**Background**
Small warehouses, depots and factories move loaded pallets between floor and rack all day, often with one driver for every truck. They want a driverless pallet stacker that works among people in existing aisles. We sell such equipment to them from a catalogue, with delivery ready for commissioning, and expect 200 a year. We have a general metalworking, plastics and assembly shop, with the usual outside suppliers for castings, mouldings, machining, heat treatment, finishing, hydraulics and electronics.

**Goals**
- Carry 1,500 kg at a 600 mm load centre, up to a fork height of 2.9 m, and 500 kg at full height.
- Reach a fork height of at least 4.8 m.
- Under low ceilings, raise the forks to at least 1.7 m with no part of the truck above 3.0 m.
- Drive at 1.6 m/s and lift the rated load at 0.15 m/s or more.
- Work six hours on a charge, then charge from a 24 V station without a person's help.
- Let one person reach fuses, gear oil and brake without lifting gear.

**Constraints**
- EUR pallets to EN 13698-1, 1,200 x 800 x 144 mm, entered from a short side. Each of the two openings is 100 mm high and 227 mm wide between the bottom boards.
- With the forks down: at most 2,400 mm long, 1,000 mm wide and 3,000 mm high.
- Turning radius at most 1,800 mm.
- Unladen mass at most 1,700 kg, for upper floors.
- Smooth indoor concrete with gradients to 3%, 5 to 40 °C, ordinary dust.
- Safety to EN ISO 3691-4: the truck must detect people in its path and stop.

# The design

**Standing over the pallet**

The load decides the layout. Its centre lies 652 mm behind the carriage plate's face: 600 mm of load centre, 40 mm of fork shank and a 12 mm heel. A counterbalanced truck with its front wheels 100 mm ahead of that face would have to hold 1,500 kg x 0.752 m = 1,128 kg·m. Even the full 1,700 kg allowed, centred 0.5 m ahead of those wheels, gives only 850 kg·m. So I put legs under the load, inside the pallet's openings, and let the forks straddle them.

Each opening is 227 mm wide, and my forks are 185 mm. Each fork has two 20 mm bars with 145 mm between them, and the leg, 130 mm over its cheeks, nests in that gap. The load wheels are 85 mm in diameter, below a fork top at 90 mm. Payload alone puts 1,500 x 1,352 / 1,306 = 1,553 kg on them, so I use four, in two rocking bogies.

The legs are solid S355 bar, 100 x 50 mm. With a third of the truck added, each carries about 10 kN. Ignoring the help of the mast sill, 10 kN x 898 mm / 41,700 mm³ is 215 MPa, against a yield of 335 at this thickness. The fork bars are cut from 20 mm plate with blade and shank in one piece, so no weld crosses the heel. There 14.7 kN x 612 mm over four sections 65 mm deep gives 160 MPa. Fork arms must bear three times their load without yielding, here 480 MPa. S355 of this thickness yields at 345, so the bars are of S690 plate, which is harder to weld.

**Nearly five metres under a low ceiling**

My rails give up 800 mm of their height to overlap and 600 mm to the carriage. On those terms a two-stage mast filling the whole 3.0 m reaches 90 + 2,400 + 2,200 = 4,690 mm, which is too low and leaves no room for a navigation laser on top. Three stages of 2,500 mm give 90 + 1,900 + 2 x 1,700 = 5,390 mm.

The low-ceiling goal asks for free lift. A 63 mm cylinder on the inner stage lifts a crosshead, and its chains double a 950 mm stroke. Two 45 mm cylinders ahead of the outer rails push the middle stage, and a second pair of chains draws the inner one up. One pump feeds all three, and pressure alone sets their order. Allowing 150 kg for the carriage, the forks need 2 x 1,650 kg x 9.81 / 3,117 mm² = 104 bar. With 170 kg for the inner stage and 180 kg for the middle one with its rods, the mast needs 118 bar, so it waits while the oil is warm. At 5 °C, VG 32 oil loses more than those 14 bar in the forks' 3.7 m of 8 mm hose, and the mast would start early: a sequence valve or a thinner oil has to be chosen. The relief valve opens at 150.

At 19 l/min the forks rise at 2 x 317 cm³/s / 31.2 cm² = 0.20 m/s, and the mast stages lift them equally fast. At full stroke 2,017 mm of each 40 mm rod stands free. As a pinned strut it buckles at 64 kN, and the relief valve limits it to 24 kN.

The rails are rolled channel, 120 mm deep with 15 mm walls, sawn and drilled. The load's moment about the mast chains, 14.7 kN x 874 mm = 12.9 kN·m, bends the two middle rails to about 87 MPa. Sealed rollers on welded stubs run in them, with shims to set the side play.

**One wheel that drives and steers**

Two differential wheels at the nose would drag the load wheels sideways in every tight turn, because those are fixed in direction 1.3 m behind. One steered drive wheel with ±90° of travel lets the truck pivot about its bogies. The farthest bumper point then sweeps about 1,560 mm.

Laden, the truck weighs some 3,000 kg. A 3% gradient and 2% rolling resistance ask for 1,470 N, or 169 N·m at the 230 mm wheel. A 3 kW motor of 9.5 N·m through 22.3 to 1 gives 190 N·m at 90% efficiency, and 1.6 m/s at about 3,000 rpm. The reduction is a spur pair in a milled aluminium case, above a bought spiral bevel set in a sand-cast iron case machined from three sides.

Turning a 90 mm wide tyre on the spot under about 10 kN takes roughly 0.7 x 10 kN x 22.5 mm = 158 N·m. The steering servo gives 200 through 242 to 1. The unit hangs in a bought slewing ring, whose seat is milled after the chassis is welded, since welding would pull it out of flat. A dog meets steps in the shelf at ±95°. Two sprung castors steady the nose. Each pushes with 1.5 kN as it leaves its stop and 2.5 kN after 10 mm, so the drive wheel keeps its load on an uneven floor.

**Frame, covers and wiring**

At 200 a year I avoid hard tooling. The chassis is welded from laser-cut S355 plate and sawn bar. The covers are ABS, mostly vacuum-formed; the two side cheeks are cut from sheet and bent hot. The two light fins are printed. Motors, pump unit, cylinders, chains, wheels, scanners and controllers are bought.

The iron-phosphate pack holds 25.6 V and 280 Ah and slides out sideways. Two copper plates on the flank meet the charging station and stay dead until the pack closes its own contactor.

Two safety scanners look out diagonally through the slot under the bumper, one sits at the mast foot, and one looks down from the head. They and two stop buttons open two separate relay paths. One drops the main contactor; the other takes the torque off all three drives and shuts the lowering valve. Each path also opens one lead of the brake.

The traction cables hang on the steering axis and twist over 380 mm. The free-lift hose and the carriage cable run over pulleys beside the mast sheaves, with keeper pins above them.

**Putting it together**

Chassis first, then bogies, castors and floor scanners. The drive unit is built on the bench and lifted in from below. Power panel, pump unit and electronics follow. The mast is nested and chained by itself, then bolted on, and after it come head, battery, bumper and deck. The nose comes last and hangs on four hook pins. Behind a magnetic hatch, one M6 screw holds it; undo that, lift 4.5 mm and pull, and the main fuses, oil filler and brake are open.

**Against the brief**

The model below still lacks the larger pack named here. That pack, a safe creep speed up to pallets on the floor, the lifting order in the cold and the life of the welds hold up its release.

*Size and reach.* Length is met at 2,140 mm, width at about 905 mm and height at 2,708 mm over the laser. Turning radius is met at 1,560 mm. Fork height is met at 5,390 mm. In free lift the forks reach 1,990 mm, with the backrest at 2,640 mm and still below the laser: met with warm oil, but not shown at 5 °C until the mast is sure to wait. The forks fit the EUR pallet with at least 12 mm a side and 100 - 90 = 10 mm above: met.

*Load and motion.* The 1,500 kg and 500 kg ratings hold in the sections and pressures above, with fork bars of S690, but only for static load: the fatigue life of the welds on legs and carriage has to be worked out, and stability is to be tested. The legs' wheels are only 390 mm apart, because they must enter the pallet. A 1° slope moves a load at 6 m sideways by 105 mm, over half of the 195 mm available. The safety controller therefore limits height and speed by the weighed load. On a 3% slope the shift is 180 mm, so the height encoder on the mast has a tilt sensor built in, by which the safety controller also bars high lifts off level floor, at a limit set by that test. Drive speed, at 1.6 m/s, and lift speed, at 0.20 m/s, are met by calculation. The 3% gradient is met on torque; grip is to be tested, since the castors take load off the drive wheel.

*Energy and mass.* Six hours allow a mean of 280 / 6 = 47 A, of which the electronics take up to 26. Nonstop work averages an estimated 135 A and empties the pack in 280 / 135 = 2.1 hours: missed. A charge lasts six hours only with long waits between trips, so busy sites must charge in between. Nonstop work needs a pack of 6 x 135 = 810 Ah and a reserve for ageing; its room, its charging time and, at the present 0.35 kg per Ah, at least 185 kg on top of the mass budget have to be worked out. Unattended charging at 24 V is provided, and docking is to be tested. Mass is budgeted at 1,500 kg and must be weighed. The larger pack makes it 1,685 kg before that reserve, only 15 kg below the limit, so weight has to be saved elsewhere.

*Service, safety and surroundings.* One-person access is met for the main fuses, oil filler and brake; the board's fuses lie under the deck, behind four more screws. The drain plug must first be steered to the front, where the frame leaves 37 mm for a key: to be tested. Stopping distance, temperature and dust are to be tested. Conformity to EN ISO 3691-4 is missed as long as one gap in detecting people stays open, and is to be tested after that. Forks first, one scanner at the mast foot watches the path with a beam about 0.1 m up, and a pallet, which hangs 0.1 m below the top of the forks, hides it unless the forks carry it at 0.25 m or more. The safety controller therefore bars forks-first travel with a load any lower, or with bare forks raised to less than 0.2 m, since they cross the beam too. A pallet on the floor hides the scanner as well, so detecting people on the way up to it is missed: a safe creep speed has to be worked out. The volume of 200 a year suits the processes chosen.

I accept some weak spots. The dome clears the head plate by only 0.5 mm. Dowels and a bearing pilot both locate the spur case, so its holes must be cut in one set-up. Forty screw sizes are too many for one line. Laser-cut edges need breaking before paint. The input and output board still needs a heat test.

design.py (build123d, millimetres) builds the pieces and their assembly, and ends with product, the parts list, where each made piece names the folder of its shop programs. Its other words: bodies: what moves as one, the first standing still; joins: how the copies of a body hold; joints: a tree, each at 0 in the pose drawn; stops: copies that meet at the end of a range; couples: gears, screws, belts and cables; rolls: how it runs on the floor; springs: their two ends; cables: drawn only; order: each copy with the way it comes from, and how far; show: about six seconds of the product at work; along: threaded on before the wire is fixed; carries: the load of its use; yearly: how many are made in a year; spec: the ratings, loads, sizes and flows of such a product; drives: what moves each axis; tools: tool points with their payload; unit: two parts of one bought reducer or screw; harnesses: wires and cables with their ends, holds and runs, cut to length. Part 1 of 7:

FILE: design.py
"""Driverless pallet stacker with a three-stage free-lift mast. x runs from the fork face to the nose."""

import functools
import math

from build123d import *


X, Y, Z = (1, 0, 0), (0, 1, 0), (0, 0, 1)
BACK, NEAR, DOWN = (-1, 0, 0), (0, -1, 0), (0, 0, -1)
SIDES = (-1, 1)
CLEAR = {3: 3.4, 4: 4.5, 5: 5.5, 6: 6.6, 8: 9, 10: 11, 12: 13.5, 16: 17.5}  # ISO 273
PITCH = {3: 0.5, 4: 0.7, 5: 0.8, 6: 1, 8: 1.25, 10: 1.5, 12: 1.75, 16: 2, 24: 3}  # ISO 261
CIRCLIP = {16: (15.2, 1), 20: (19, 1.2), 25: (23.9, 1.2), 30: (28.6, 1.5), 35: (33, 1.5)}  # DIN 471: groove, thickness
CIRCLIP_RING = {16: (2.2, 3.7), 20: (2.6, 4), 25: (3, 4.4), 30: (3.5, 5), 35: (3.9, 5.6)}  # width at the back and at the lugs
KEY = {16: (5, 5, 3), 20: (6, 6, 3.5), 25: (8, 7, 4), 30: (8, 7, 4)}  # DIN 6885: width, height, depth in the shaft
KEY_L = {16: 18, 20: 18, 25: 25, 30: 25}
KEY_PLAY = 0.06  # D10 in the hub
TIGHT, HEAVY_FIT = 0.012, 0.04  # bearing seats: k6 and N7; P7 where the outer ring turns under load
TAPER_ROLLERS = {30205: (25, 52, 16.25, 15, 13, 41), 30207: (35, 72, 18.25, 17, 15, 59)}  # ISO 355: bore, outside, widths in all, of cone and of cup, least bore of the cup
DOWEL_D, DOWEL_L, DOWEL_IN, DOWEL_SLIP = 8, 20, 12, 0.02  # ISO 8734: pressed in one part, a slip fit in the other


def grid(width, height, u=0, v=0):
    return [(u + a * width / 2, v + b * height / 2) for a in SIDES for b in SIDES]


def polar(circle, count, start=0, u=0, v=0):
    turns = [math.radians(start + k * 360 / count) for k in range(count)]
    return [(u + circle / 2 * math.cos(a), v + circle / 2 * math.sin(a)) for a in turns]


def about_u(half):
    """A half outline, closed by its mirror image in the sketch's first axis."""
    return half + [(p[0], -p[1], *p[2:]) for p in reversed(half) if p[1]]


def about_v(half):
    return half + [(-p[0], *p[1:]) for p in reversed(half) if p[0]]


# Covers
SKIN = 4
SLOPE = math.tan(math.radians(3))  # draft of the formed covers
NOSE_BACK, NOSE_HALF, NOSE_CREASE, NOSE_STEP, NOSE_ROUND = 815, 345, 234, 214, 14
NOSE_ROWS = [(188, 904, 932, 938, 948), (262, 873, 889, 894, 906), (1135, 846, 862, 867, 879), (1203, 842, 850, 853, 865)]  # z; x of edge, crease, step and crown
HATCH_W, HATCH_H, HATCH_Z, HATCH_R, HATCH_GAP = 386, 100, 432, 12, 3
NOSE_TRIM = [about_v([(226, 1151), (420, 1211), (420, 1250)]), about_v([(HATCH_W / 2, HATCH_Z - HATCH_H / 2, HATCH_R), (HATCH_W / 2, HATCH_Z + HATCH_H / 2, HATCH_R)]),
             *[[(s * 140, 160), (s * 430, 160), (s * 430, 300)] for s in SIDES]]
HOOK_Z, HOOK_SPAN, HOOK_D, HOOK_L, HOOK_END, HOOK_BACK, HOOK_LIFT = 480, 570, 10, 60, 7.5, 100, 4.5  # the cover's hooks
MAGNET, STRIKER = (20, 3), (18, 1)  # hold the hatch
DECK_Z, DECK_RISE, DECK_REAR = 1295, 6, 303
DECK_ROWS = [(386, 840, 0, 26), (238, 870, 0, 30), (214, 880, DECK_RISE, 42), (110, 888, DECK_RISE, 44)]  # y, front, rise, radius
BROW_EDGE = [(226, 1157), (390, 1208)]
DECK_CORNER = [(762, 387), (790, 381), (813, 365), (830, NOSE_HALF, 10), (900, NOSE_HALF), (900, 387)]  # cut away for the flank
CAP_X, CAP_D, CAP_H = 670, 330, 18
THIN_SKIN, RIM_GAP = 3, 0.5
CHEEK_T = 5
CHEEK_FRONT, NEAR_CHEEK_LOW, FAR_CHEEK_LOW = (1196, 0.2), (346, 0.62), (912, 0.24)  # height at the rolled corner, and fall along it
CHEEK_TOP = [(287, 1291, 4), (309, 1210, 8), (496, 1140, 8), (516, 1082, 8), (640, 1037, 35)]
NEAR_CHEEK = [*CHEEK_TOP, (771, 362, 25)]
FAR_CHEEK = [*CHEEK_TOP, (657, 950, 15), (735, 922)]
FIN = [(291, DECK_Z), (288, 1376, 20), (373, 1534, 22), (421, 1534, 22), (483, DECK_Z)]
FIN_Y, FIN_T, FIN_SCREWS, FIN_WIRE, FIN_DUCT, FIN_PAIR_Y = 374, 34, (330, 425), 460, 16, 305
GUIDE_W, GUIDE_T, GUIDE_FOOT = 9, 15, 1312
GLOW_GROOVE, GLOW_STRIP, GLOW_Z = (10, 4), (8, 1.5), 1324  # LED strip under the opal guide, and the height of its lead

# Console
CONSOLE_X, CONSOLE_Z, CONSOLE_W, CONSOLE_H, CONSOLE_DEEP = 430, 1478, 384, 192, 68
CONSOLE_FRONT = CONSOLE_X + CONSOLE_DEEP
DISPLAY, SCREEN = (268, 182, 18), (217, 136)
DISPLAY_SCREWS = grid(200, 100)
BUTTON_Y, STOP_Z, PUSH_Z, BUTTON_HOLE = 160, 1543, (1465, 1425), 22.5  # holes to IEC 60947-5-1
STAND_T, STAND_W, STAND_REAR = 4, 250, 350
STAND_SCREWS = grid(30, 200, 380)
NECK, NECK_WALL, NECK_X, DUCT_D = (60, 200), 3, 460, 40

# Chassis
HALF, FLANK_T, MAST_CHEEK_T = 395, 8, 15
INSIDE, BETWEEN = HALF - FLANK_T, HALF - MAST_CHEEK_T
GROUND, BASE_T, LID_T, WALL_TOP = 25, 12, 4, 1293
BASE_TOP, UNDER_DECK, UNDER_LID = GROUND + BASE_T, DECK_Z - SKIN, DECK_Z - SKIN - LID_T
BAY_REAR, BAY_FRONT, BAY_FLOOR, BAY_TOP = 302, 520, 162, 1000
REAR_T, FRONT_T, FLOOR_T, TRAY_T = 10, 8, 10, 6
MAST_WALL, DRIVE_WALL, TRAY = BAY_REAR - REAR_T, BAY_FRONT + FRONT_T, BAY_TOP + TRAY_T
FLANK_LOW, CORNER_X, CORNER_R, CORNER_TURN, CORNER_TAIL = 257, 806, 64, 50, 22  # the flanks roll in toward the nose cover
FLANK = [(BAY_REAR, WALL_TOP), (BAY_REAR, BAY_TOP), (BAY_FRONT, BAY_TOP, 4), (BAY_FRONT, BAY_FLOOR, 4), (BAY_REAR, BAY_FLOOR), (BAY_REAR, BASE_TOP), (625, BASE_TOP), (625, FLANK_LOW, 6)]
MAST_CHEEK = [(120, BASE_TOP), (BAY_REAR, BASE_TOP), (BAY_REAR, WALL_TOP), (282, WALL_TOP), (222, 1195, 40), (187, 1114, 20), (70, 1114, 20), (70, 150, 20), (120, 78)]
EARTH_SCREW = (165, 60)  # takes an antistatic strap
VENTS, VENT_X, VENT_Z, VENT_PITCH, VENT_H = 5, (580, 680), 861, 19, 9
CHARGE_WINDOW = (595, 738, 390, 870)  # behind the charger box
BASE_NOSE = [(535, 403), (885, 458, 45), (938, 210, 300), (950, 0)]
BASE_ARM, GUARD_FOOT = 365, [(165, -403), (75, -453, 20), (-30, -453, 20), (-30, -365, 10)]
LOOM_WINDOW, WIDE_WINDOW, LINING, LIP = (64, 64, 15), (140, 50, 15), 2, 4  # width, height and radius; their rubber edging
REAR_WINDOWS, FRONT_WINDOWS = [(-340, 1200), (-255, 1205), (340, 1200)], [(-145, 1235), (-342, 1235)]
BATTERY_WINDOW, TRAY_HOLE, TRAY_HOLE_D = (0, 910), (320, 105), 24
TAB, TAB_REACH, DECK_SCREWS = (40, 30, 8), 18, [(740, -369), (740, 369), (320, -280), (320, 280)]

# Bumper, scanner guard and charger; the slot under the bumper is the scanners' field, and a hand or foot in it stops the truck
BUMPER_T, BUMPER_R, BUMPER_Z = 6, 8, (118, 255)
BUMPER = [(530, HALF), (580, HALF), (878, 449, 25), (933, 208), (944, 0)]  # inner face
BUMPER_DIP = [(200, 185), (345, BUMPER_Z[1])]
BUMPER_SCREWS = [(550, 145), (550, 215)]
GUARD, GUARD_T, GUARD_Z = [(170, -HALF), (138, -HALF), (80, -447), (-26, -447), (-26, -372)], 4, (125, 295)
SCANNER_W, SCANNER_H, HOOD_H, SCANNER_SOCKET = 90, 45, 40, (-55, 35, 22)
SCANNER_SCREWS = [(0, -30), (0, 30)]
SCANNER_SIDE_SCREWS = [(-15, 36), (15, 36)]
NOSE_SCANNER, SIDE_SCANNER = (835, 382), (24, -400)  # the nose scanners look out diagonally: their fields meet behind the bumper's face
CHARGER_X, CHARGER_Z, CHARGER_Y, CHARGER_T = (585, 836), (350, 885), 425, 4
CONTACT_X, CONTACT_Z, CONTACT, BLOCK = 690, (441, 655), (165, 136, 10), (190, 176, 12)
CONTACT_SCREWS, BLOCK_SCREWS = [(u, v) for u in (-65, 0, 65) for v in (-52, 52)], grid(150, 156)
SLEEVE_D = 18  # carries the current through the block
LINK_AT, LINK, LINK_SCREWS = (715, 838), (200, 72, 16), (-88, 88)

# Legs and wheels
TRACK, LEG_W, LEG_Z, LEG_END = 390, 100, (28, 78), -495
LEG_ROOT = 480  # the legs run on under the battery, in slots of bulkhead and base plate
BOGIE_X, BOGIE_Z, BOGIE_SPAN, BOGIE_T = -606, 50, 110, 10
LOAD_WHEEL_D, LOAD_WHEEL_W, AXLE_D, AXLE_END, AXLE_SHIM = 85, 70, 20, 18, 4
BOGIE_HALF = LOAD_WHEEL_W / 2 + AXLE_SHIM + BOGIE_T
LEG_CHEEK, LEG_CHEEK_T = [(-400, 28), (-400, 76), (-740, 76, 20), (-770, 62, 5), (-770, 40, 5), (-740, 28, 20)], 15
TOE_X, TOE_Z = (-765, -715), (40, 60)
SILL_TOP = LEG_Z[1] + 20
CASTOR_X, CASTOR_Y, CASTOR_H, CASTOR_TRAIL, CASTOR_D, CASTOR_W = 640, 275, 165, 35, 130, 50
CASTOR_SCREWS, CASTOR_PLATE_T, CASTOR_FLANGE_T = grid(105, 80), 12, 6
CASTOR_TRAVEL, CASTOR_POT, CASTOR_STEM, CASTOR_SPRING, CASTOR_SPRING_Z = 10, (68, 135), 30, (37, 55, 100), 20  # the spring is 115 long when free, 98 N/mm
CASTOR_PLATE = [(DRIVE_WALL, 180), (880, 180), (880, 235), (750, 235, 10), (750, 345, 10), (872, 345, 5), (872, 428, 15), (780, 428, 5), (630, INSIDE), (DRIVE_WALL, INSIDE)]
APRON_X, APRON_HALF = CASTOR_PLATE[2]

# Drive unit, about the steering axis
STEER_X, STEER_RANGE, SWEEP = 700, 90, 170
WHEEL_D, WHEEL_W, WHEEL_WEB, WHEEL_PILOT = 230, 90, (-25, -10), 45
AXLE_Z, WHEEL_SCREWS = WHEEL_D / 2, polar(75, 5, 90)
SPUR_MODULE, MOTOR_TEETH, SPUR_TEETH, SPUR_Z, SPUR_W = 2, 19, 66, 271, 22
SPUR_CENTRES = SPUR_MODULE * (MOTOR_TEETH + SPUR_TEETH) / 2
BEVEL_RATIO = 45 / 7
STEER_MODULE, STEER_PINION_TEETH, STEER_TEETH, STEER_GEAR_Z, STEER_GEAR_W, MOTOR_NOSE = 3, 18, 109, 300, 20, 70
STEER_CENTRES, BACKLASH = STEER_MODULE * (STEER_PINION_TEETH + STEER_TEETH) / 2, 0.15
CASE_R, CASE_Y, CASE_TOP, CASE_NECK, CASE_BOSS, CASE_BOSS_Y = 85, (50, 130), 244, 55, 88, 4
CHAMBER_D, CHAMBER_Y, SPIGOT_D, SPIGOT_H, CASE_DRAFT = 136, 62, 142, 5, 1.5
COVER_SCREWS, COVER_T, COVER_BOSS = polar(156, 6), 10, 33
CASE_SCREWS, CASE_THREAD, CASE_SINK, SPUR_FLOOR = [(s * 42, y) for s in SIDES for y in (64, 90, 116)], 28, (21, 12.5), 268
CASE_DOWEL, GEAR_DOWELS = (21, 119), [(-88, 52), (88, 52)]
PLUG_D, PLUG_PITCH, PLUG_Y, FILLER_Z, BREATHER_Z, DRAIN_R = 10, 1, 72, 280, 291, 61  # the filler is the level plug too
SPUR_CASE = about_v([(60, -68, 15), (108, 60, 20), (108, 118, 20), (42, 164, 40)])
SPUR_CASE_SCREWS = about_v([(45, -50), (68, 12), (95, 90)])
SPUR_ROOMS = [(0, SPUR_CENTRES, 142), (0, 0, 52)]
BEVEL_SEAT, BEVEL_PASS, PASS_DEPTH, CROWN_Y, HUB_BEARING_Y, COVER_BEARING_Y = 215, 42, 72, 100, 14, 128
HUB_SHOULDER, SHAFT_NUT_Y, SHAFT_NUT = HUB_BEARING_Y + TAPER_ROLLERS[30207][2], COVER_BEARING_Y + TAPER_ROLLERS[30205][2], (25, 38, 10)
SHAFT_END, SHAFT_THREAD = 156, (25, 1.5, 13)  # diameter, pitch, length
GEAR_SHIM, PRELOAD_SHIM = 1, 1.25  # packs that set the bevel pair's mounting distances, and the taper rollers' play
CROWN_KEY_Y, SPUR_KEY_Z = CROWN_Y + 13, SPUR_Z + 4
RING_BORE, RING_OD, RING_W, RING_STEP = 160, 295, 35, 3
RING_Z = STEER_GEAR_Z + STEER_GEAR_W
GEAR_SCREWS, MOTOR_SCREWS, RING_SCREWS = polar(184, 6), polar(184, 6, 30), polar(270, 8, 22.5)
RING_SEAT = (RING_OD + 0.1, 3)  # milled in the welded chassis
SHELF_Z, SHELF_T, SHELF_HOLE, SHELF_NECK = RING_Z + RING_STEP + RING_W - RING_SEAT[1], 20, 236, 212
STEER_STOP, DOG_W, DOG_REACH, DOG_T = 95, 20, 116, 8  # a dog on the motor's flange meets steps in the shelf's hole at this angle
SHELF_TOP = SHELF_Z + SHELF_T
SHELF = [(DRIVE_WALL, INSIDE), (770, INSIDE), (770, 260, 20), (862, 150, 20)]
MOTOR_Z, MOTOR_D, MOTOR_L, MOTOR_FLANGE, MOTOR_SHAFT = RING_Z + RING_W, 160, 265, (206, 12), 16
BRAKE_D, BRAKE_L, BRAKE_SCREWS = 128, 57, polar(112, 3, 90)
TACHO, TACHO_SCREWS, ROTOR_END = (60, 14), [(0, -25), (0, 25)], MOTOR_L + BRAKE_L - 6  # the safety controller's own speed encoder, on the brake
PHASE_PITCH, PHASE_STUD = 30, (104, 225)
SERVO_FLANGE, SERVO_PILOT, SERVO_SHAFT, SERVO_L, SERVO_SCREWS = (116, 84, 12), 62, 20, 250, grid(98, 50)
SENDER_PILOT, SENDER_SHAFT, SENDER_L, SENDER_SCREWS = 62, 10, 55, [(-42, 0), (42, 0)]
SENDER_GEAR_Z, SENDER_GEAR_W, SENDER_HUB, SENDER_FLAT, SET_SCREW_Z = STEER_GEAR_Z + 2, 16, (26, 30), 4.5, 23
SENDER_TURN = -7 * 360 / STEER_TEETH  # seven teeth toward the nose, where the encoder lifts out past the oil tank
MESH_PLAY = 1  # round both pilots, to set the backlash
TWIST_Z, ARM_T, ARM_W, ARM_OFF, ARM_SCREWS = (790, 1170), 4, 40, 12, (575, 600)

# Mast, with its stages lowered
MAST_X, RAIL_DEEP, RAIL_W, RAIL_WALL, RAIL_STEP, OUTER_Y, MAST_TOP = 120, 120, 42, 15, 48, 345, 2500
MIDDLE_Y, INNER_Y, CARRIAGE_Y = (OUTER_Y - k * RAIL_STEP for k in (1, 2, 3))
RAIL_BACK, RAIL_FRONT = MAST_X - RAIL_DEEP / 2, MAST_X + RAIL_DEEP / 2
FOOT_T, HEAVY = 15, 20
OUTER_Z, MIDDLE_Z, INNER_Z = SILL_TOP + FOOT_T, SILL_TOP + 2 * FOOT_T, SILL_TOP + 2 * FOOT_T + HEAVY
STROKE, FREE_LIFT, RAISED = 1700, 1900, 165
MIDDLE_ROLLERS, INNER_ROLLERS, CARRIAGE_ROLLERS = (190, 740), (210, 740, 2450), (200, 570)
RAMP_BAR, RAMP_RISE = 40, 12  # wedges lead the inner stage's top rollers back into the middle rails
ROLLER_D, ROLLER_W, ROLLER_HUB, ROLLER_RACE, STUB_D, STUB_SPIGOT, STUB_COLLAR = 89.7, 24, 18, 52, 35, 25, 7.8  # rollers are picked by grade to suit their channel, whose tracks stay bare
SHIM = 1  # a pack on each side of a roller; leaves are moved across to set the side play
STUB_CLIP = STUB_COLLAR + ROLLER_HUB + 2 * SHIM
FOOT_SCREWS = [(x, s * 258) for s in SIDES for x in (220, 260)]
LUG_X, LUG_W, LUG_Z, LUG_H = 110, 30, 1070, 80
HOOP_T, HOOP_R, HOOP_START = 12, 25, 100
MID_HOOP, TOP_HOOP = (363, 1980, 50), (395, 2440, 60)  # inner face, lower edge, height
HOOP_BOLT_Z, GREASE_Z = MID_HOOP[1] + MID_HOOP[2] / 2, 1140  # a screw shuts the hole through which the tracks are greased
ANCHOR_PLATE_Z, ANCHOR_PLATE_T, LOOM_HOLE = 1995, 25, (323, 305)
ANCHOR_PLATE_TOP = ANCHOR_PLATE_Z + ANCHOR_PLATE_T
RAM_X, RAM_Y, RAM_BORE, RAM_OD, RAM_ROD, PISTON, GLAND = 227, 305, 45, 55, 40, 50, 60
RAM_FLOOR, RAM_GUIDE, RAM_SCREWS = 110, 180, [(RAM_X, s * RAM_Y) for s in SIDES]  # the guide is piston and stop tube
RAM_L = RAM_FLOOR + RAM_GUIDE + STROKE + GLAND
STRAP_Z, STRAP_H, STRAP_T = 1680, 60, 4
CHAIN_H, CHAIN_GROOVE = 15, 22  # BL534 leaf chain, 20.3 over its pins; ISO 4347 asks for 21.3 between flanges and a tread of 79.4
CHAIN_X, CHAIN_R, SHEAVE_Y, SHEAVE_Z, SHEAVE_W, PIN_D = 222, 48, 200, 2255, 28, 30
HANGER_X, HANGER_T = 238, 20
PULLEY_X, PULLEY_W, HOSE_R, HOSE_D, CABLE_R, CABLE_D = 271, 24, 95, 13, 55, 6  # DN8 hose to EN 857 1SC bends to 85 inside
KEEPER_D, KEEPER_L = 8, 50
KEEPERS = [(s * SHEAVE_Y, SHEAVE_Z + r + (d + KEEPER_D) / 2 + 2) for s, r, d in ((-1, CABLE_R, CABLE_D), (1, HOSE_R, HOSE_D))]  # pins over the pulleys
UNION_D, UNION_ENDS, UNION_NUT, CABLE_GLAND, GLAND_PITCH = 18, (-70, 35), (24, 6), 12, 1.5  # the hose's bulkhead union and the cable's gland
TIES, TIE_H = (178, 1245, 1920, 2460), 60
FREE_X, FREE_BORE, FREE_OD, FREE_ROD, FREE_L, FREE_FLOOR = 112, 63, 75, 45, 1120, 60
FREE_SCREWS, FREE_PORT_Z = [(0, -52), (0, 52)], 300
CROSSHEAD, CROSS_Z, CROSS_DROP, FREE_CHAIN_Y = (60, 110, 100), 1500, 65, 70
ANCHOR_BLOCK, ANCHOR_RISE, ANCHOR_STUD, SPLIT_PIN_Z = (50, 80, 30), 80, (-70, 45), -64
CLIP_REACH, CLIP_H, CLIP_T = 11.5, 5.3, 1.6  # P-clips of the carriage cable, which lies beside each screw toward +y
FOOT_CLIPS, SADDLE_CLIPS, CARRIAGE_CLIP_Z = [(-84, 12)], [(-84, 18), (-140, -20)], 395
LUG_TOP, LUG_FRONT, STOP_GAP, STOP_Y, STOP_H, STOP_SCREWS = 530, 176, 5, (125, 203), 50, (140, 165)  # the carriage's lugs, and the blocks that keep it in the mast
MANIFOLD, MANIFOLD_Y, MANIFOLD_Z = (36, 70, 60), 330, 965
PORT, PORT_PITCH, PORT_STUD, PORT_DEPTH, SPOT_D, SPOT = 16.66, 1.337, 12, 15, 24, 1  # G 3/8 to ISO 1179, with its spot face
HAND_HOLES = [(s * RAM_Y - 65, s * RAM_Y + 65, 180, 310) for s in SIDES]  # to the hose ends and the foot screws
HOSE_X, ADAPTOR_L, TRANSDUCER_L = MAST_WALL - MANIFOLD[0] / 2, 20, 55

# Carriage, lowered; the forks suit the EUR pallet of EN 13698-1
FORK_L, FORK_W, FORK_TOP, FORK_SKIN, FORK_BAR, FORK_TAPER, TIP_W, TIP_T, TIP_WALL = 1190, 185, 90, 6, 20, 130, 70, 25, 25
SHANK, HEEL_R, LOAD_CENTRE = 40, 12, 600  # the fork bars turn up the carriage plate, and stop the pallet short of the scanner guard
CARRIAGE_T, CARRIAGE_HALF, CARRIAGE_TOP, BACKREST_TOP, BACKREST_FOOT = 25, 335, 480, 740, 260
BACKREST_BAR, SLAT, SLATS, SLAT_PITCH, BACKREST_SCREWS, SILL_W = (70, 10), (8, 40), 5, 115, (290, 397), 90
EYE_D, EYE_PITCH, EYE_L, PALLET_EYE_Z = 12, 1, 27, 112  # M12 x 1 barrels to IEC 60947-5-2
JUNCTION, JUNCTION_AT, JUNCTION_SOCKETS, JUNCTION_SCREWS = (38, 220, 50), (31, -220), (-158, -128), (-315, -230)
REEL, REEL_AT, REEL_SCREWS, REEL_GRIP = (28, 80, 80), (-290, 230), [(-318, 250), (-318, 225)], 23
WIRE_X, LOOP_Y, CHAIN_PLATE_Z = 40, SADDLE_CLIPS[1][0] + CLIP_REACH, 230

# Head
POST, POST_WALL, POST_FOOT, FLANGE_T, FLANGE_W = 80, 4, 2300, 8, 150
POST_X = TOP_HOOP[0] + HOOP_T + FLANGE_T + POST / 2
POST_SCREWS = grid(116, 30, 0, TOP_HOOP[1] + TOP_HOOP[2] / 2)
DOME_X, DOME_Z, DOME_D, DOME_H, HEAD_T = 607, 2520, 336, 130, 6
LIDAR_D, LIDAR_H, LIDAR_SCREWS = 66, 58, [(-24, 0), (24, 0)]
PEDESTAL_W, PEDESTAL_T, PEDESTAL_HALF, PEDESTAL_SCREWS, BRACKET_T = 66, 6, 36, [(0, -130), (0, 130)], 3
HEAD_SCANNER, HEAD_SCANNER_TILT = (672, 0, 2385), 43
LAMP, LAMP_SCREWS = (160, 50, 42), [(-40, 20), (40, 20)]
LAMP_BAR_X, LAMP_BAR_DROP, HEAD_LAMP_Y = 738, 30, 133
SIDE_LAMP_X, SIDE_LAMP_Z, SIDE_LAMP_TILT, LAMP_BOLTS = 217, 2420, 15, [(206, 2478), (228, 2478)]
REAR_LAMP_DROP = 25
REAR_LAMP_BOLTS = [(x - SIDE_LAMP_X, z - REAR_LAMP_DROP) for x, z in LAMP_BOLTS]
CAMERA, CAMERA_AT, CAMERA_SCREWS = (66, 90, 56), (568, 0, 2370), [(0, -30), (0, 30)]
CAMERA_SADDLE_Z, CAMERA_BOLT_Z, CAMERA_BOLT_Y = (2320, 2440), (2335, 2425), 22
AERIALS = [(436, -62), (436, 62)]

# Battery
BATTERY_X, BATTERY_W, SKID_T, CASE_FLOOR, CASE_WALL, PANEL_T = (BAY_REAR + BAY_FRONT) / 2, 214, 8, 8, 5, 6
BATTERY_Z, BATTERY_HALF, PANEL_TOP, HANDLE_TOP, HANDLE_CORNER, PACK_TOP = BAY_FLOOR + SKID_T, HALF - 0.5 - PANEL_T, 795, 893, 26, 880
SKID_X, SKID_W, SKID_SCREWS = (345, 477), 50, (-300, 0, 300)
PACK_SCREWS = [(-92, 775), (92, 775)]
PANEL_BEVEL = 5  # leads the case into its bay
LOCK_X, LOCK_W, LOCK_T, LOCK_SCREWS = 322, 40, 8, (922, 966)
BATTERY_PLUGS, PLUG_X, MAIN_PLUG, BATTERY_DATA, MAIN_SWITCH = (-260, 200), -20, (70, 33, 80), (-82, 125), (40, -335)  # on the pack

# Hydraulic and electric units
PUMP_AT, PUMP_SHELF_Z, MOUNT_H, TANK_D, TANK_L = (655, 278), 910, 20, 170, 530
PUMP_Z, PUMP_SCREWS, PUMP_BLOCK, PUMP_MOTOR = PUMP_SHELF_Z + MOUNT_H, grid(176, 112), (120, 70), (150, 240)
PUMP_MOTOR_SCREWS, TANK_SCREWS = [(0, -45), (0, 45)], [(-80, 0), (80, 0)]
PUMP_PORTS, VALVE_COIL, HOSE_WINDOW = (-30, 30), (30, -125, 40), (PUMP_AT[1], MANIFOLD_Z)
PLATE, PLATE_T, PLATE_SCREWS = (-380, 160, 690, 1190), 10, [(-360, 710), (140, 710), (-200, 1172), (-25, 1172)]
PLATE_X, STUD_H, BAR_T, BAR_W = DRIVE_WALL + PLATE_T, 72, 4, 24
INVERTER, INVERTER_Y, INVERTER_Z = (150, 180, 60), (-295, 70), 1080
PLUS_Z, MINUS_Z, PHASE_Z, CONTACTOR_Y, FUSE_Z, MINUS_POST_Y = 1015, 1055, 1145, -135, (890, 955), -50
STEER_BOX, STEER_BOX_AT = (120, 140, 45), (-270, 790)
BRANCH_FUSE, BRANCH_TAB = (36, 20, 18), (18, 2)  # body, and the tab that lies on a stud
HORN_AT, FAN_X, FAN_W, FAN_T = (-30, 740), 630, 92, 25
FAN_SCREWS = grid(82.5, 110)
TRAY_X = 425
CAN_NODE = ["SCREEN", "+24S", "GND", "CAN_H", "CAN_L"]  # pins 1 to 5 of an M12 socket to CiA 303-1
GLOW_NETS = ["+24S", "GND", "GLOW"]
BOARD_PLUGS = {  # place on the board, and the nets from pin 1
    "J1": ((-60, -82), ["+24V", "+24V", "GND", "GND"]),
    "J2": ((55, -78), CAN_NODE * 4),
    "J3": ((62, -20), [*CAN_NODE, "VALVE", "+24L", "HORN", "+24L", "FAN"]),
    "J4": ((0, -70), ["+24F", "GND", "SCREEN", "CAN_H", "CAN_L", "STOP_A1", "STOP_A2", "STOP_B1", "STOP_B2", "RESET"]),
    "J5": ((-62, 78), ["SCREEN", "+24C", *CAN_NODE[2:], None]),
    "J6": ((60, 80), ["+24C", "GND"]),
    "J7": ((0, 74), ["+24L", "RED"] * 3 + ["+24L", "BLUE_FRONT", "+24L", "BLUE_REAR"]),
    "J8": ((-70, -18), ["+24S", "GND", "TIP_NEAR", "TIP_FAR", "PALLET", "GND"]),
    "J9": ((-70, 20), [*CAN_NODE, None]),
    "J10": ((58, 18), ["STOP_A1", "STOP_A2", "STOP_B1", "STOP_B2", "+24S", "RESET", "+24S", "START"] + GLOW_NETS * 2),
}
BOARD, BOARD_AT, STANDOFF = (170, 200, 1.6), (TRAY_X, 0), 10
BOARD_SCREWS = [(u, v) for u in (-78, 0, 78) for v in (-93, 0, 93)]
COMPUTER, COMPUTER_AT = (180, 130, 60), (TRAY_X, 180)
SWITCH, SWITCH_AT = (180, 50, 70), (TRAY_X, 285)
SAFETY, SAFETY_AT = (180, 100, 70), (TRAY_X, -165)
CONVERTER, CONVERTER_AT = (160, 80, 45), (TRAY_X, -275)
SOCKET_H, STUD_L, BUTTON_DEEP, PENDANT = 4, 14, 30, (62, 150, 40)
COMPUTER_SOCKETS = [(-45, -35), (45, 35), (-45, 35), (-10, 35), (-50, 0)]  # supply and CAN, network, two aerials, battery
SWITCH_SOCKETS = [(-60, 0), (-30, 0), (0, 0), (30, 0), (60, 0)]  # laser, camera, display, supply, computer
SAFETY_SOCKETS = [(0, 25), (60, -25), (60, 25), (-60, -25), (-60, 25), (30, 25), (30, -25), (0, -25), (-30, -25)]  # board; near, far, side and head scanner; paths A and B; speed; pressure
CONVERTER_SOCKETS = [(40, 0), (-40, 0)]  # in, out
INVERTER_SOCKET = (0, 22)
STEER_BOX_SOCKETS = [(20, 45), (0, -45), (-25, 45)]  # supply, motor, signals


def at_x(x):
    """Sketch plane of (y, z) that looks toward the nose."""
    return Plane.YZ.offset(x)


def at_y(y):
    """Sketch plane of (x, z) that looks toward -y."""
    return Plane.XZ.offset(-y)


def at_z(z):
    return Plane.XY.offset(z)


def seat(point, way, across=None):
    """A place whose z axis points along way."""
    return Location(Plane(origin=point, x_dir=across, z_dir=way))


def profile(plane, corners):
    """A sketch through corners (u, v) or (u, v, radius)."""
    with BuildSketch(plane) as sketch:
        Polygon(*[p[:2] for p in corners], align=None)
        for u, v, radius in [p for p in corners if len(p) > 2 and p[2]]:
            fillet(sketch.vertices().sort_by_distance((u, v, 0))[0], radius)
    return sketch.sketch


def window(plane, u0, u1, v0, v1, radius=0):
    return profile(plane, [(u0, v0, radius), (u1, v0, radius), (u1, v1, radius), (u0, v1, radius)])


def panel(plane, width, height, radius=0, u=0, v=0):
    return window(plane, u - width / 2, u + width / 2, v - height / 2, v + height / 2, radius)


def circles(plane, spots, d):
    with BuildSketch(plane) as sketch:
        with Locations(*spots):
            Circle(d / 2)
    return sketch.sketch


def hexagon(plane, flats):
    return profile(plane, polar(flats / math.cos(math.pi / 6), 6))


def folded(plane, line, t, radius):
    """Section of a bent sheet: one face follows line, and the metal lies to its left."""
    points = [Vector(p[:2]) for p in line]
    ways = [(b - a).normalized() for a, b in zip(points, points[1:])]
    right, left = [], []
    for p, given, a, b in zip(points, line, ways[:1] + ways, ways + ways[-1:]):
        q, turn = p + Vector(Z).cross(a + b) * (t / (1 + a.dot(b))), a.cross(b).Z
        inner = given[2] if len(given) > 2 else radius
        right.append((p.X, p.Y, inner + t * (turn > 0) if abs(turn) > 1e-6 else 0))
        left.append((q.X, q.Y, inner + t * (turn < 0) if abs(turn) > 1e-6 else 0))
    return profile(plane, right + left[::-1])


def holes(plane, spots, d, depth):
    """Drills the part that is being built, from plane along its normal."""
    extrude(circles(plane, spots, d), amount=depth, mode=Mode.SUBTRACT)


def turned(corners):
    """Revolves corners (radius, z) into the part that is being built."""
    revolve(profile(Plane.XZ, corners), axis=Axis.Z)


def block(length, width, height, at=(0, 0, 0), radius=0):
    """Adds a box that stands on the point at."""
    extrude(panel(at_z(at[2]), length, width, radius, *at[:2]), amount=height)


def peg(point, way, d, length):
    extrude(circles(Plane(point, z_dir=way), [(0, 0)], d), amount=length)


def sunk(plane, spots, d):
    """Countersunk holes for ISO 10642 screws, whose heads lie in plane."""
    with Locations(plane):
        with Locations(*spots):
            CounterSinkHole(CLEAR[d] / 2, 1.12 * d, counter_sink_angle=90)


def groove(d, z, way=1):
    root, t = CIRCLIP[d]
    low = z if way > 0 else z - t - 0.1
    return [(d / 2, low), (root / 2, low), (root / 2, low + t + 0.1), (d / 2, low + t + 0.1)]


def keyway(d, low, high, twin=False):
    """Cuts a hub's bore and its DIN 6885 keyway, toward +x; its twin lies opposite."""
    width, height, deep = KEY[d]
    floor = d / 2 + height - deep + 0.3
    holes(at_z(low), [(0, 0)], d, high - low)
    extrude(window(at_z(low), -floor if twin else 0, floor, -(width + KEY_PLAY) / 2, (width + KEY_PLAY) / 2), amount=high - low, mode=Mode.SUBTRACT)


def keyseat(d, z, side=1):
    with BuildSketch(at_x(side * (d / 2 - KEY[d][2]))) as slot:
        with Locations((0, z)):
            SlotOverall(KEY_L[d], KEY[d][0], rotation=90)
    return slot.sketch


def teeth(plane, module, count):
    """An involute gear's outline, 20 degrees, with a tooth on +x."""
    pitch = module * count / 2
    base, tip, root = pitch * math.cos(math.radians(20)), pitch + module, pitch - 1.25 * module
    involute = lambda r: math.sqrt(max(r * r / base**2 - 1, 0)) - math.acos(min(base / r, 1))
    half = lambda r: (math.pi * module / 2 - BACKLASH) / (2 * pitch) + involute(pitch) - involute(r)
    spot = lambda r, a: (r * math.cos(a), r * math.sin(a))
    radii = [max(base, root), (max(base, root) + tip) / 2, tip]
    with BuildSketch(plane) as gear:
        with BuildLine():
            edges = []
            for k in range(count):
                a, b = k * math.tau / count, (k + 1) * math.tau / count
                edges += [Edge.make_three_point_arc(*[spot(r, a + s * half(r)) for r in radii]) for s in SIDES]
                edges += [Edge.make_line(spot(root, a + s * half(root)), spot(base, a + s * half(base))) for s in SIDES if base > root]
                edges += [Edge.make_line(spot(tip, a - half(tip)), spot(tip, a + half(tip))), Edge.make_line(spot(root, a + half(root)), spot(root, b - half(root)))]
            add(edges)
        make_face()
    return gear.sketch


# ---------------------------------------------------------------- covers


def nose_form(inset, spare=0):
    """The nose cover as a solid, inset from its outside: a crowned middle between two facets, flaring to a chin."""
    rows = [list(row) for row in NOSE_ROWS]
    for end, inner in ((0, 1), (-1, -2)):
        rows[end] = [a + (a - b) * spare / abs(NOSE_ROWS[end][0] - NOSE_ROWS[inner][0]) for a, b in zip(NOSE_ROWS[end], NOSE_ROWS[inner])]
    with BuildPart() as form:
        for k, (z, edge, crease, step, crown) in enumerate(rows):
            back, half = NOSE_BACK - spare, NOSE_HALF - inset
            side = [(step - inset, NOSE_STEP), (crease - inset, NOSE_CREASE), (edge - inset, half - (edge - inset - NOSE_BACK) * SLOPE), (back, half + spare * SLOPE)]
            with BuildSketch(at_z(z - 0.2 * inset * (k < 2))) as plan:
                with BuildLine():
                    rim = Polyline(*about_u(side))
                    ThreePointArc(rim @ 0, (crown - inset, 0), rim @ 1)
                make_face()
                fillet([v for v in plan.vertices() if abs(abs(v.Y) - side[2][1]) < 0.01], NOSE_ROUND - inset)
        loft(ruled=True)
    return form.part


def make_nose_cover():
    with BuildPart() as cover:
        add(nose_form(0))
        add(nose_form(SKIN, 10), mode=Mode.SUBTRACT)
        for scrap in NOSE_TRIM:
            extrude(profile(at_x(NOSE_BACK), scrap), amount=140, mode=Mode.SUBTRACT)
    return cover.part


def deck_form(inset, spare=0):
    """The deck as a solid, inset from its outside; spare runs it on past its trimmed edges."""
    low = BROW_EDGE[0][1] - spare
    (y0, x0, _, r0), (y1, x1, _, r1) = DECK_ROWS[:2]
    rows = [(y0 + spare, x0 + spare * (x0 - x1) / (y0 - y1), 0, r0 + spare * (r0 - r1) / (y0 - y1)), *DECK_ROWS[1:]]
    with BuildPart() as form:
        sections = []
        for y, front, rise, radius in about_v(rows):
            top, x = DECK_Z + rise - inset, front - inset
            sections.append(profile(at_y(y), [(DECK_REAR - spare, low), (x + spare * SLOPE, low), (x - (top - low - spare) * SLOPE, top, radius - inset), (DECK_REAR - spare, top)]))
        loft(sections, ruled=True)
    return form.part


def make_deck():
    with BuildPart() as deck:
        add(deck_form(0))
        add(deck_form(SKIN, 10), mode=Mode.SUBTRACT)
        for s in SIDES:
            (y0, z0), (y1, z1) = BROW_EDGE
            extrude(profile(at_x(NOSE_BACK), [(s * y0, z0), (s * y1, z0), (s * y1, z1)]), amount=100, mode=Mode.SUBTRACT)
            extrude(profile(at_z(z0), [(x, s * y, *r) for x, y, *r in DECK_CORNER]), amount=200, mode=Mode.SUBTRACT)
        under = at_z(UNDER_DECK - 1)
        holes(under, DECK_SCREWS + STAND_SCREWS, CLEAR[6], 20)
        holes(under, [(x, s * FIN_Y) for s in SIDES for x in FIN_SCREWS], CLEAR[4], 20)
        holes(under, [(FIN_WIRE, s * FIN_Y) for s in SIDES], FIN_DUCT, 20)
        holes(under, [(NECK_X, 0)], DUCT_D, 20)
    return deck.part


def hatch_form(inset, spare=0):
    """The middle of the nose behind the hatch, as a solid."""
    with BuildPart() as form:
        add(nose_form(inset))
        extrude(panel(at_x(NOSE_BACK + 55), HATCH_W + 2 * (spare - HATCH_GAP), HATCH_H + 2 * (spare - HATCH_GAP), HATCH_R - HATCH_GAP, v=HATCH_Z), amount=60, mode=Mode.INTERSECT)
    return form.part


def make_hatch():
    with BuildPart() as hatch:
        add(hatch_form(0))
        add(nose_form(SKIN), mode=Mode.SUBTRACT)
    return hatch.part


def make_hatch_strap():
    with BuildPart() as strap:
        block(HATCH_H + 60, 32, SKIN, radius=3)
        holes(Plane.XY, [(0, 0)], MAGNET[0] + 0.2, SKIN)
    return strap.part


def nose_at(z, column):
    """x of one of the nose's upright lines at a height."""
    low, high = NOSE_ROWS[1:3]
    return low[column] + (high[column] - low[column]) * (z - low[0]) / (high[0] - low[0])


NOSE_UP = Vector(nose_at(1, 1) - nose_at(0, 1), 0, 1).normalized()
CORNER = seat((CORNER_X, INSIDE - CORNER_R, 0), NOSE_UP, Y)


def corner_x(z):
    return CORNER_X + z * NOSE_UP.X / NOSE_UP.Z


def side_sheet(outline, y, t, top, low, rounds):
    """A sheet on the far side whose inner face lies at y, with its rolled corner. top and low: an edge's height there, and its fall."""
    r = CORNER_R + y - INSIDE
    arc = math.radians(CORNER_TURN) * (r + t / 2)
    radial = lambda part: Plane(CORNER * Rot(0, 0, -part * CORNER_TURN) * Location(Plane.XZ))
    level = lambda edge, run: edge[0] / NOSE_UP.Z - edge[1] * run
    with BuildPart() as corner:
        revolve(window(radial(1), r, r + t, level(low, 1.3 * arc), level(top, -0.3 * arc)), Axis(CORNER), CORNER_TURN)
        for edge, scrap in ((top, 80), (low, -80)):
            if edge[1]:
                loft([window(radial(k / 8), r - 1, r + t + 1, level(edge, k / 8 * arc), level(edge, k / 8 * arc) + scrap) for k in range(-1, 10)], mode=Mode.SUBTRACT)
    tail = Plane(CORNER * Rot(0, 0, -CORNER_TURN) * Location(at_x(r)))
    with BuildPart() as sheet:
        add(corner.part)
        extrude(profile(at_y(y), [(corner_x(top[0]), top[0]), *outline, (corner_x(low[0]), low[0])]), amount=-t)
        extrude(profile(tail, [(0, level(low, arc)), (0, level(top, arc)), *[(-CORNER_TAIL, level(edge, arc + CORNER_TAIL), radius) for edge, radius in zip((top, low), rounds)]]), amount=t)
    return sheet.part


def behind_crown(y, z):
    """The place on the inside of the nose's crowned middle."""
    sag = nose_at(z, 4) - nose_at(z, 3)
    radius = (NOSE_STEP**2 + sag**2) / (2 * sag)
    ahead = math.sqrt(radius**2 - y**2)
    inward = NOSE_UP.cross(Vector(-y, ahead, 0))
    return seat((nose_at(z, 4) - SKIN - radius + ahead - 0.1, y, z), inward, NOSE_UP)


HOOK_Y = INSIDE - HOOK_L + BRACKET_T + 0.2


def make_cover_hanger(side):
    """An angle bonded behind a facet of the nose cover, with two hooks."""
    edge_y = NOSE_HALF - SKIN - (nose_at(HOOK_Z, 1) - SKIN - NOSE_BACK) * SLOPE
    facet = lambda y: ((nose_at(HOOK_Z, 2) - nose_at(HOOK_Z, 1)) * (edge_y - y) / (edge_y - NOSE_CREASE), y)
    back, top, r = -HOOK_BACK - 22, HOOK_SPAN + 40, HOOK_D / 2
    outline = [(20, -40), (20, top), (-45, top, 10), (back, HOOK_SPAN + 25, 5), (back, HOOK_SPAN - 40), (-45, HOOK_SPAN - 40, 10), (-45, 40, 10), (back, 25, 5), (back, -40)]
    low, lip = (s * (r + 0.5) - HOOK_LIFT for s in SIDES)
    slot = [(-30, low), (r + 0.4, low, 3), (r + 0.4, r, 3), (-r - 0.4, r, 3), (-r - 0.4, lip), (-30, lip)]
    with BuildPart() as hanger:
        extrude(folded(at_z(-40), [facet(HOOK_Y - 60), facet(HOOK_Y), (back, HOOK_Y)], BRACKET_T, 6), amount=top + 40)
        extrude(profile(at_y(HOOK_Y), outline), amount=70, mode=Mode.INTERSECT)
        for z in (0, HOOK_SPAN):
            extrude(profile(at_y(HOOK_Y), [(u - HOOK_BACK, z + v, *radius) for u, v, *radius in slot]), amount=BRACKET_T, mode=Mode.SUBTRACT)
        if side < 0:
            mirror(about=Plane.XZ, mode=Mode.REPLACE)
    return hanger.part


HANGER = seat((nose_at(HOOK_Z, 1) - SKIN - 0.15, 0, HOOK_Z), NOSE_UP, Vector(Y).cross(NOSE_UP))
HOOK_PINS = [(p.X, p.Z) for p in ((HANGER * Pos(-HOOK_BACK, 0, z)).position for z in (0, HOOK_SPAN))]


def make_hook_pin():
    """ISO 7379 shoulder screw, 10 x 60, with its M8 end cut to stop short of the cheek."""
    with BuildPart() as pin:
        turned([(0, -HOOK_END), (4, -HOOK_END), (4, 0), (HOOK_D / 2, 0), (HOOK_D / 2, HOOK_L), (8, HOOK_L), (8, HOOK_L + 7), (0, HOOK_L + 7)])
        extrude(hexagon(at_z(HOOK_L + 3), 5), amount=4, mode=Mode.SUBTRACT)
    return pin.part


NOSE_LOCK = seat((SHELF[-1][0], 0, SHELF_TOP + TAB_REACH), X, NEAR)


def make_nose_bracket():
    """Bonded behind the nose. Its screw, behind the hatch, keeps the nose on its hooks.."""
    x, _, z = NOSE_LOCK.position
    inside = lambda z: (nose_at(z, 4) - SKIN - 0.15, z)
    with BuildPart() as bracket:
        extrude(folded(Plane.XZ, [inside(z - 65), inside(z - 20), (x + BRACKET_T, z - 20), (x + BRACKET_T, z + 12)], BRACKET_T, BRACKET_T), amount=15, both=True)
        holes(Plane(NOSE_LOCK), [(0, 0)], CLEAR[6], BRACKET_T)
    return bracket.part


def cap_form(inset, spare=0):
    r = CAP_D / 2 - inset
    with BuildPart() as form:
        turned([(0, -spare), (r + 0.25 * spare, -spare), (r - 0.25 * (CAP_H - inset), CAP_H - inset, 12 - inset), (0, CAP_H - inset)])
    return form.part


def make_deck_cap():
    with BuildPart() as cap:
        add(cap_form(0))
        add(cap_form(THIN_SKIN, 5), mode=Mode.SUBTRACT)
    return cap.part


def dome_form(inset, spare=0):
    r, top = DOME_D / 2 - inset, DOME_H - inset
    with BuildPart() as form:
        turned([(0, RIM_GAP - spare), (r + spare * SLOPE, RIM_GAP - spare), (r - 4, 66 - 0.6 * inset, 55 - inset), (80 - 0.3 * inset, top, 100 - inset), (0, top)])
    return form.part


def make_dome():
    with BuildPart() as dome:
        add(dome_form(0))
        add(dome_form(THIN_SKIN, 5), mode=Mode.SUBTRACT)
        holes(at_z(DOME_H - 10), LIDAR_SCREWS, CLEAR[4], 10)
        holes(at_z(DOME_H - 10), [(0, 0)], 22, 10)
    return dome.part


def console_form(inset, spare=0):
    with BuildPart() as form:
        for x in (RIM_GAP - spare, CONSOLE_DEEP - inset):
            less = inset + x * SLOPE
            add(panel(at_x(x), CONSOLE_W - 2 * less, CONSOLE_H - 2 * less, 22 - less))
        loft(ruled=True)
        fillet(form.edges().group_by(Axis.X)[-1], 9 - inset)
    return form.part


BUTTONS = [(-BUTTON_Y, STOP_Z), (BUTTON_Y, STOP_Z), *[(BUTTON_Y, z) for z in PUSH_Z], (-BUTTON_Y, PUSH_Z[1])]


def make_console_shell():
    with BuildPart() as shell:
        add(console_form(0))
        add(console_form(THIN_SKIN, 5), mode=Mode.SUBTRACT)
        front = at_x(CONSOLE_DEEP - THIN_SKIN)
        holes(front, [(y, z - CONSOLE_Z) for y, z in BUTTONS] + [(0, 0)], BUTTON_HOLE, THIN_SKIN)
        holes(front, DISPLAY_SCREWS, CLEAR[5], THIN_SKIN)
        holes(at_z(-CONSOLE_H / 2), [(NECK_X - CONSOLE_X, 0)], DUCT_D, 10)
    return shell.part


def make_console_stand():
    foot = DECK_Z + DECK_RISE
    low, high = CONSOLE_Z - CONSOLE_H / 2, CONSOLE_Z + CONSOLE_H / 2
    with BuildPart() as stand:
        extrude(folded(Plane.XZ, [(STAND_REAR, foot), (CONSOLE_X, foot), (CONSOLE_X, high)], STAND_T, 5), amount=CONSOLE_W / 2, both=True)
        outline = [(STAND_W / 2, foot), (STAND_W / 2, low, 10), (CONSOLE_W / 2, low, 22), (CONSOLE_W / 2, high, 22)]
        extrude(profile(at_x(STAND_REAR), about_v(outline)), amount=100, mode=Mode.INTERSECT)
        holes(at_z(foot), STAND_SCREWS, CLEAR[6], STAND_T)
        holes(at_x(CONSOLE_X), [(y, CONSOLE_Z + z) for y, z in DISPLAY_SCREWS], CLEAR[5], -STAND_T)
    return stand.part


def make_console_neck():
    with BuildPart() as neck:
        block(*NECK, CONSOLE_Z - CONSOLE_H / 2 - DECK_Z - DECK_RISE - 1, radius=2 * NECK_WALL)
        extrude(panel(Plane.XY, NECK[0] - 2 * NECK_WALL, NECK[1] - 2 * NECK_WALL, NECK_WALL), amount=100, mode=Mode.SUBTRACT)
    return neck.part


def make_console_backing():
    """Takes the console's screws under the deck, and rests on the front bulkhead.."""
    with BuildPart() as plate:
        extrude(window(Plane.XY, DECK_REAR + 2, DRIVE_WALL + 10, -STAND_W / 2, STAND_W / 2, 10), amount=DECK_RISE)
        holes(Plane.XY, STAND_SCREWS, 6, DECK_RISE)
        holes(Plane.XY, [(NECK_X, 0)], DUCT_D + 20, DECK_RISE)
    return plate.part


def make_bay_lid():
    """Lies under the rear of the deck, and carries the fins and the console's backing.."""
    with BuildPart() as lid:
        extrude(window(Plane.XY, BAY_REAR + 2, BAY_FRONT - 2, 2 - INSIDE, INSIDE - 2, 4), amount=LID_T)
        holes(Plane.XY, DECK_SCREWS[2:] + STAND_SCREWS, CLEAR[6], LID_T)
        holes(Plane.XY, [(NECK_X, 0)], DUCT_D + 20, LID_T)
        for s in SIDES:
            holes(Plane.XY, [(x, s * FIN_Y) for x in FIN_SCREWS], CLEAR[4], LID_T)
            extrude(panel(Plane.XY, 2 * FIN_DUCT, 4 * FIN_DUCT, 8, FIN_WIRE, s * FIN_Y), amount=LID_T, mode=Mode.SUBTRACT)
    return lid.part


def make_cheek(side):
    outline, low = (FAR_CHEEK, FAR_CHEEK_LOW) if side > 0 else (NEAR_CHEEK, NEAR_CHEEK_LOW)
    with BuildPart() as cheek:
        add(side_sheet(outline, HALF, CHEEK_T, CHEEK_FRONT, low, (18, 4)))
        if side < 0:
            mirror(about=Plane.XZ, mode=Mode.REPLACE)
    return cheek.part

def fin_rim(deep):
    """The band that lies so far inside a fin's edge, above the foot of its light guide."""
    with BuildSketch(Plane.XZ) as rim:
        add(folded(Plane.XY, [(x, z, *[r - deep for r in radius]) for x, z, *radius in FIN[::-1]], deep, 0))
        add(window(Plane.XY, 0, BAY_FRONT, 0, GUIDE_FOOT + 4), mode=Mode.SUBTRACT)
    return rim.sketch


def make_fin():
    with BuildPart() as fin:
        extrude(profile(Plane.XZ, FIN), amount=FIN_T / 2, both=True)
        chamfer([e for e in fin.edges() if abs(e.center().Y) > 1 and e.center().Z > DECK_Z + 1], 7)
        extrude(fin_rim(GLOW_GROOVE[1]), amount=GLOW_GROOVE[0] / 2, both=True, mode=Mode.SUBTRACT)
        holes(at_x(FIN_WIRE), [(0, GLOW_Z)], GLOW_GROOVE[0] - 1, 30)
        holes(at_z(DECK_Z), [(FIN_WIRE, 0)], FIN_DUCT, GLOW_Z + 6 - DECK_Z)
        holes(at_z(DECK_Z), [(x, 0) for x in FIN_SCREWS], 3.3, 16)
    return fin.part


def make_light_guide():
    with BuildPart() as guide:
        extrude(folded(Plane.XZ, FIN, GUIDE_W, 0), amount=GUIDE_T / 2, both=True)
        split(bisect_by=at_z(GUIDE_FOOT))
    return guide.part


def make_bumper():
    low, high = BUMPER_Z
    with BuildPart() as bumper:
        extrude(folded(at_z(low), about_u(BUMPER), BUMPER_T, BUMPER_R), amount=high - low)
        (y0, z0), (y1, z1) = BUMPER_DIP
        extrude(window(at_x(APRON_X), -y0 - 12, y0 + 12, z0, z1), amount=100, mode=Mode.SUBTRACT)
        for s in SIDES:  # the ramps of the dip are cut square to the sheet
            start, end = (Vector(p[0], s * p[1], 0) for p in BUMPER[3:1:-1])
            ramp = Plane(start, x_dir=end - start, z_dir=(end - start).cross(Vector(Z)))
            extrude(profile(ramp, [(0, z0), (10, z0), (y1 - y0 + 5, z1), (0, z1)]), amount=20, both=True, mode=Mode.SUBTRACT)
        holes(at_y(HALF + BUMPER_T), BUMPER_SCREWS, CLEAR[8], 2 * (HALF + BUMPER_T))
    return bumper.part


def make_bumper_lid():
    root, corner, front = (Vector(p[:2]) for p in BUMPER[1:4])
    start, end = root + (corner - root) * 0.12, corner + (front - corner) * 0.36
    knee = corner_x(FLANK_LOW) + 35
    with BuildPart() as lid:
        outline = [(start.X, HALF + 1), (start.X, start.Y), BUMPER[2], (end.X, end.Y), (knee + (HALF + 1 - end.Y) / math.tan(math.radians(CORNER_TURN)), end.Y), (knee, HALF + 1, CORNER_R)]
        extrude(profile(Plane.XY, outline), amount=LID_T / 2, both=True)
    return lid.part


def make_scanner_guard():
    with BuildPart() as guard:
        extrude(folded(at_z(GUARD_Z[0]), GUARD, GUARD_T, 5), amount=GUARD_Z[1] - GUARD_Z[0])
    return guard.part


def make_guard_shelf():
    with BuildPart() as shelf:
        extrude(window(Plane.XY, GUARD[3][0], MAST_CHEEK[6][0], GUARD[3][1], -358, 6), amount=GUARD_T)
        holes(Plane.XY, [(SIDE_SCANNER[0] + u, SIDE_SCANNER[1] + v) for u, v in SCANNER_SCREWS], CLEAR[5], GUARD_T)
    return shelf.part


def make_charger_box():
    (x0, x1), (z0, z1) = CHARGER_X, CHARGER_Z
    with BuildPart() as box:
        extrude(folded(at_z(z0), [(x1, HALF - 23), (x1, CHARGER_Y), (x0, CHARGER_Y), (x0, HALF)], CHARGER_T, CHARGER_T), amount=z1 - z0)
        extrude(profile(at_x(x1), [(HALF - 23, z0), (HALF - 9, z0), (HALF - 23, z1)]), amount=-CHARGER_T, mode=Mode.SUBTRACT)
        face = at_y(CHARGER_Y)
        holes(face, [(CONTACT_X + u, z + v) for z in CONTACT_Z for u, v in BLOCK_SCREWS] + [(LINK_AT[0] + u, LINK_AT[1]) for u in LINK_SCREWS], 4, CHARGER_T)
        holes(face, [(CONTACT_X, z) for z in CONTACT_Z], 110, CHARGER_T)
        holes(face, [LINK_AT], 30, CHARGER_T)
    return box.part


def make_charger_end():
    x0, x1 = CHARGER_X[0] + CHARGER_T, CHARGER_X[1] - CHARGER_T
    with BuildPart() as end:
        extrude(profile(Plane.XY, [(x0, HALF), (x1, HALF), (x1, CHARGER_Y - CHARGER_T, 5), (x0, CHARGER_Y - CHARGER_T, 5)]), amount=CHARGER_T)
    return end.part


def make_contact_block():
    with BuildPart() as insulator:
        block(*BLOCK, radius=6)
        holes(Plane.XY, BLOCK_SCREWS, CLEAR[4], BLOCK[2])
        holes(Plane.XY, CONTACT_SCREWS, 4, BLOCK[2])
        holes(Plane.XY, [(0, 0)], SLEEVE_D + 0.4, BLOCK[2])
    return insulator.part


def make_contact_plate():
    with BuildPart() as plate:
        block(*CONTACT, radius=4)
        sunk(at_z(CONTACT[2]), CONTACT_SCREWS, 4)
        holes(Plane.XY, [(0, 0)], 8, CONTACT[2])
    return plate.part
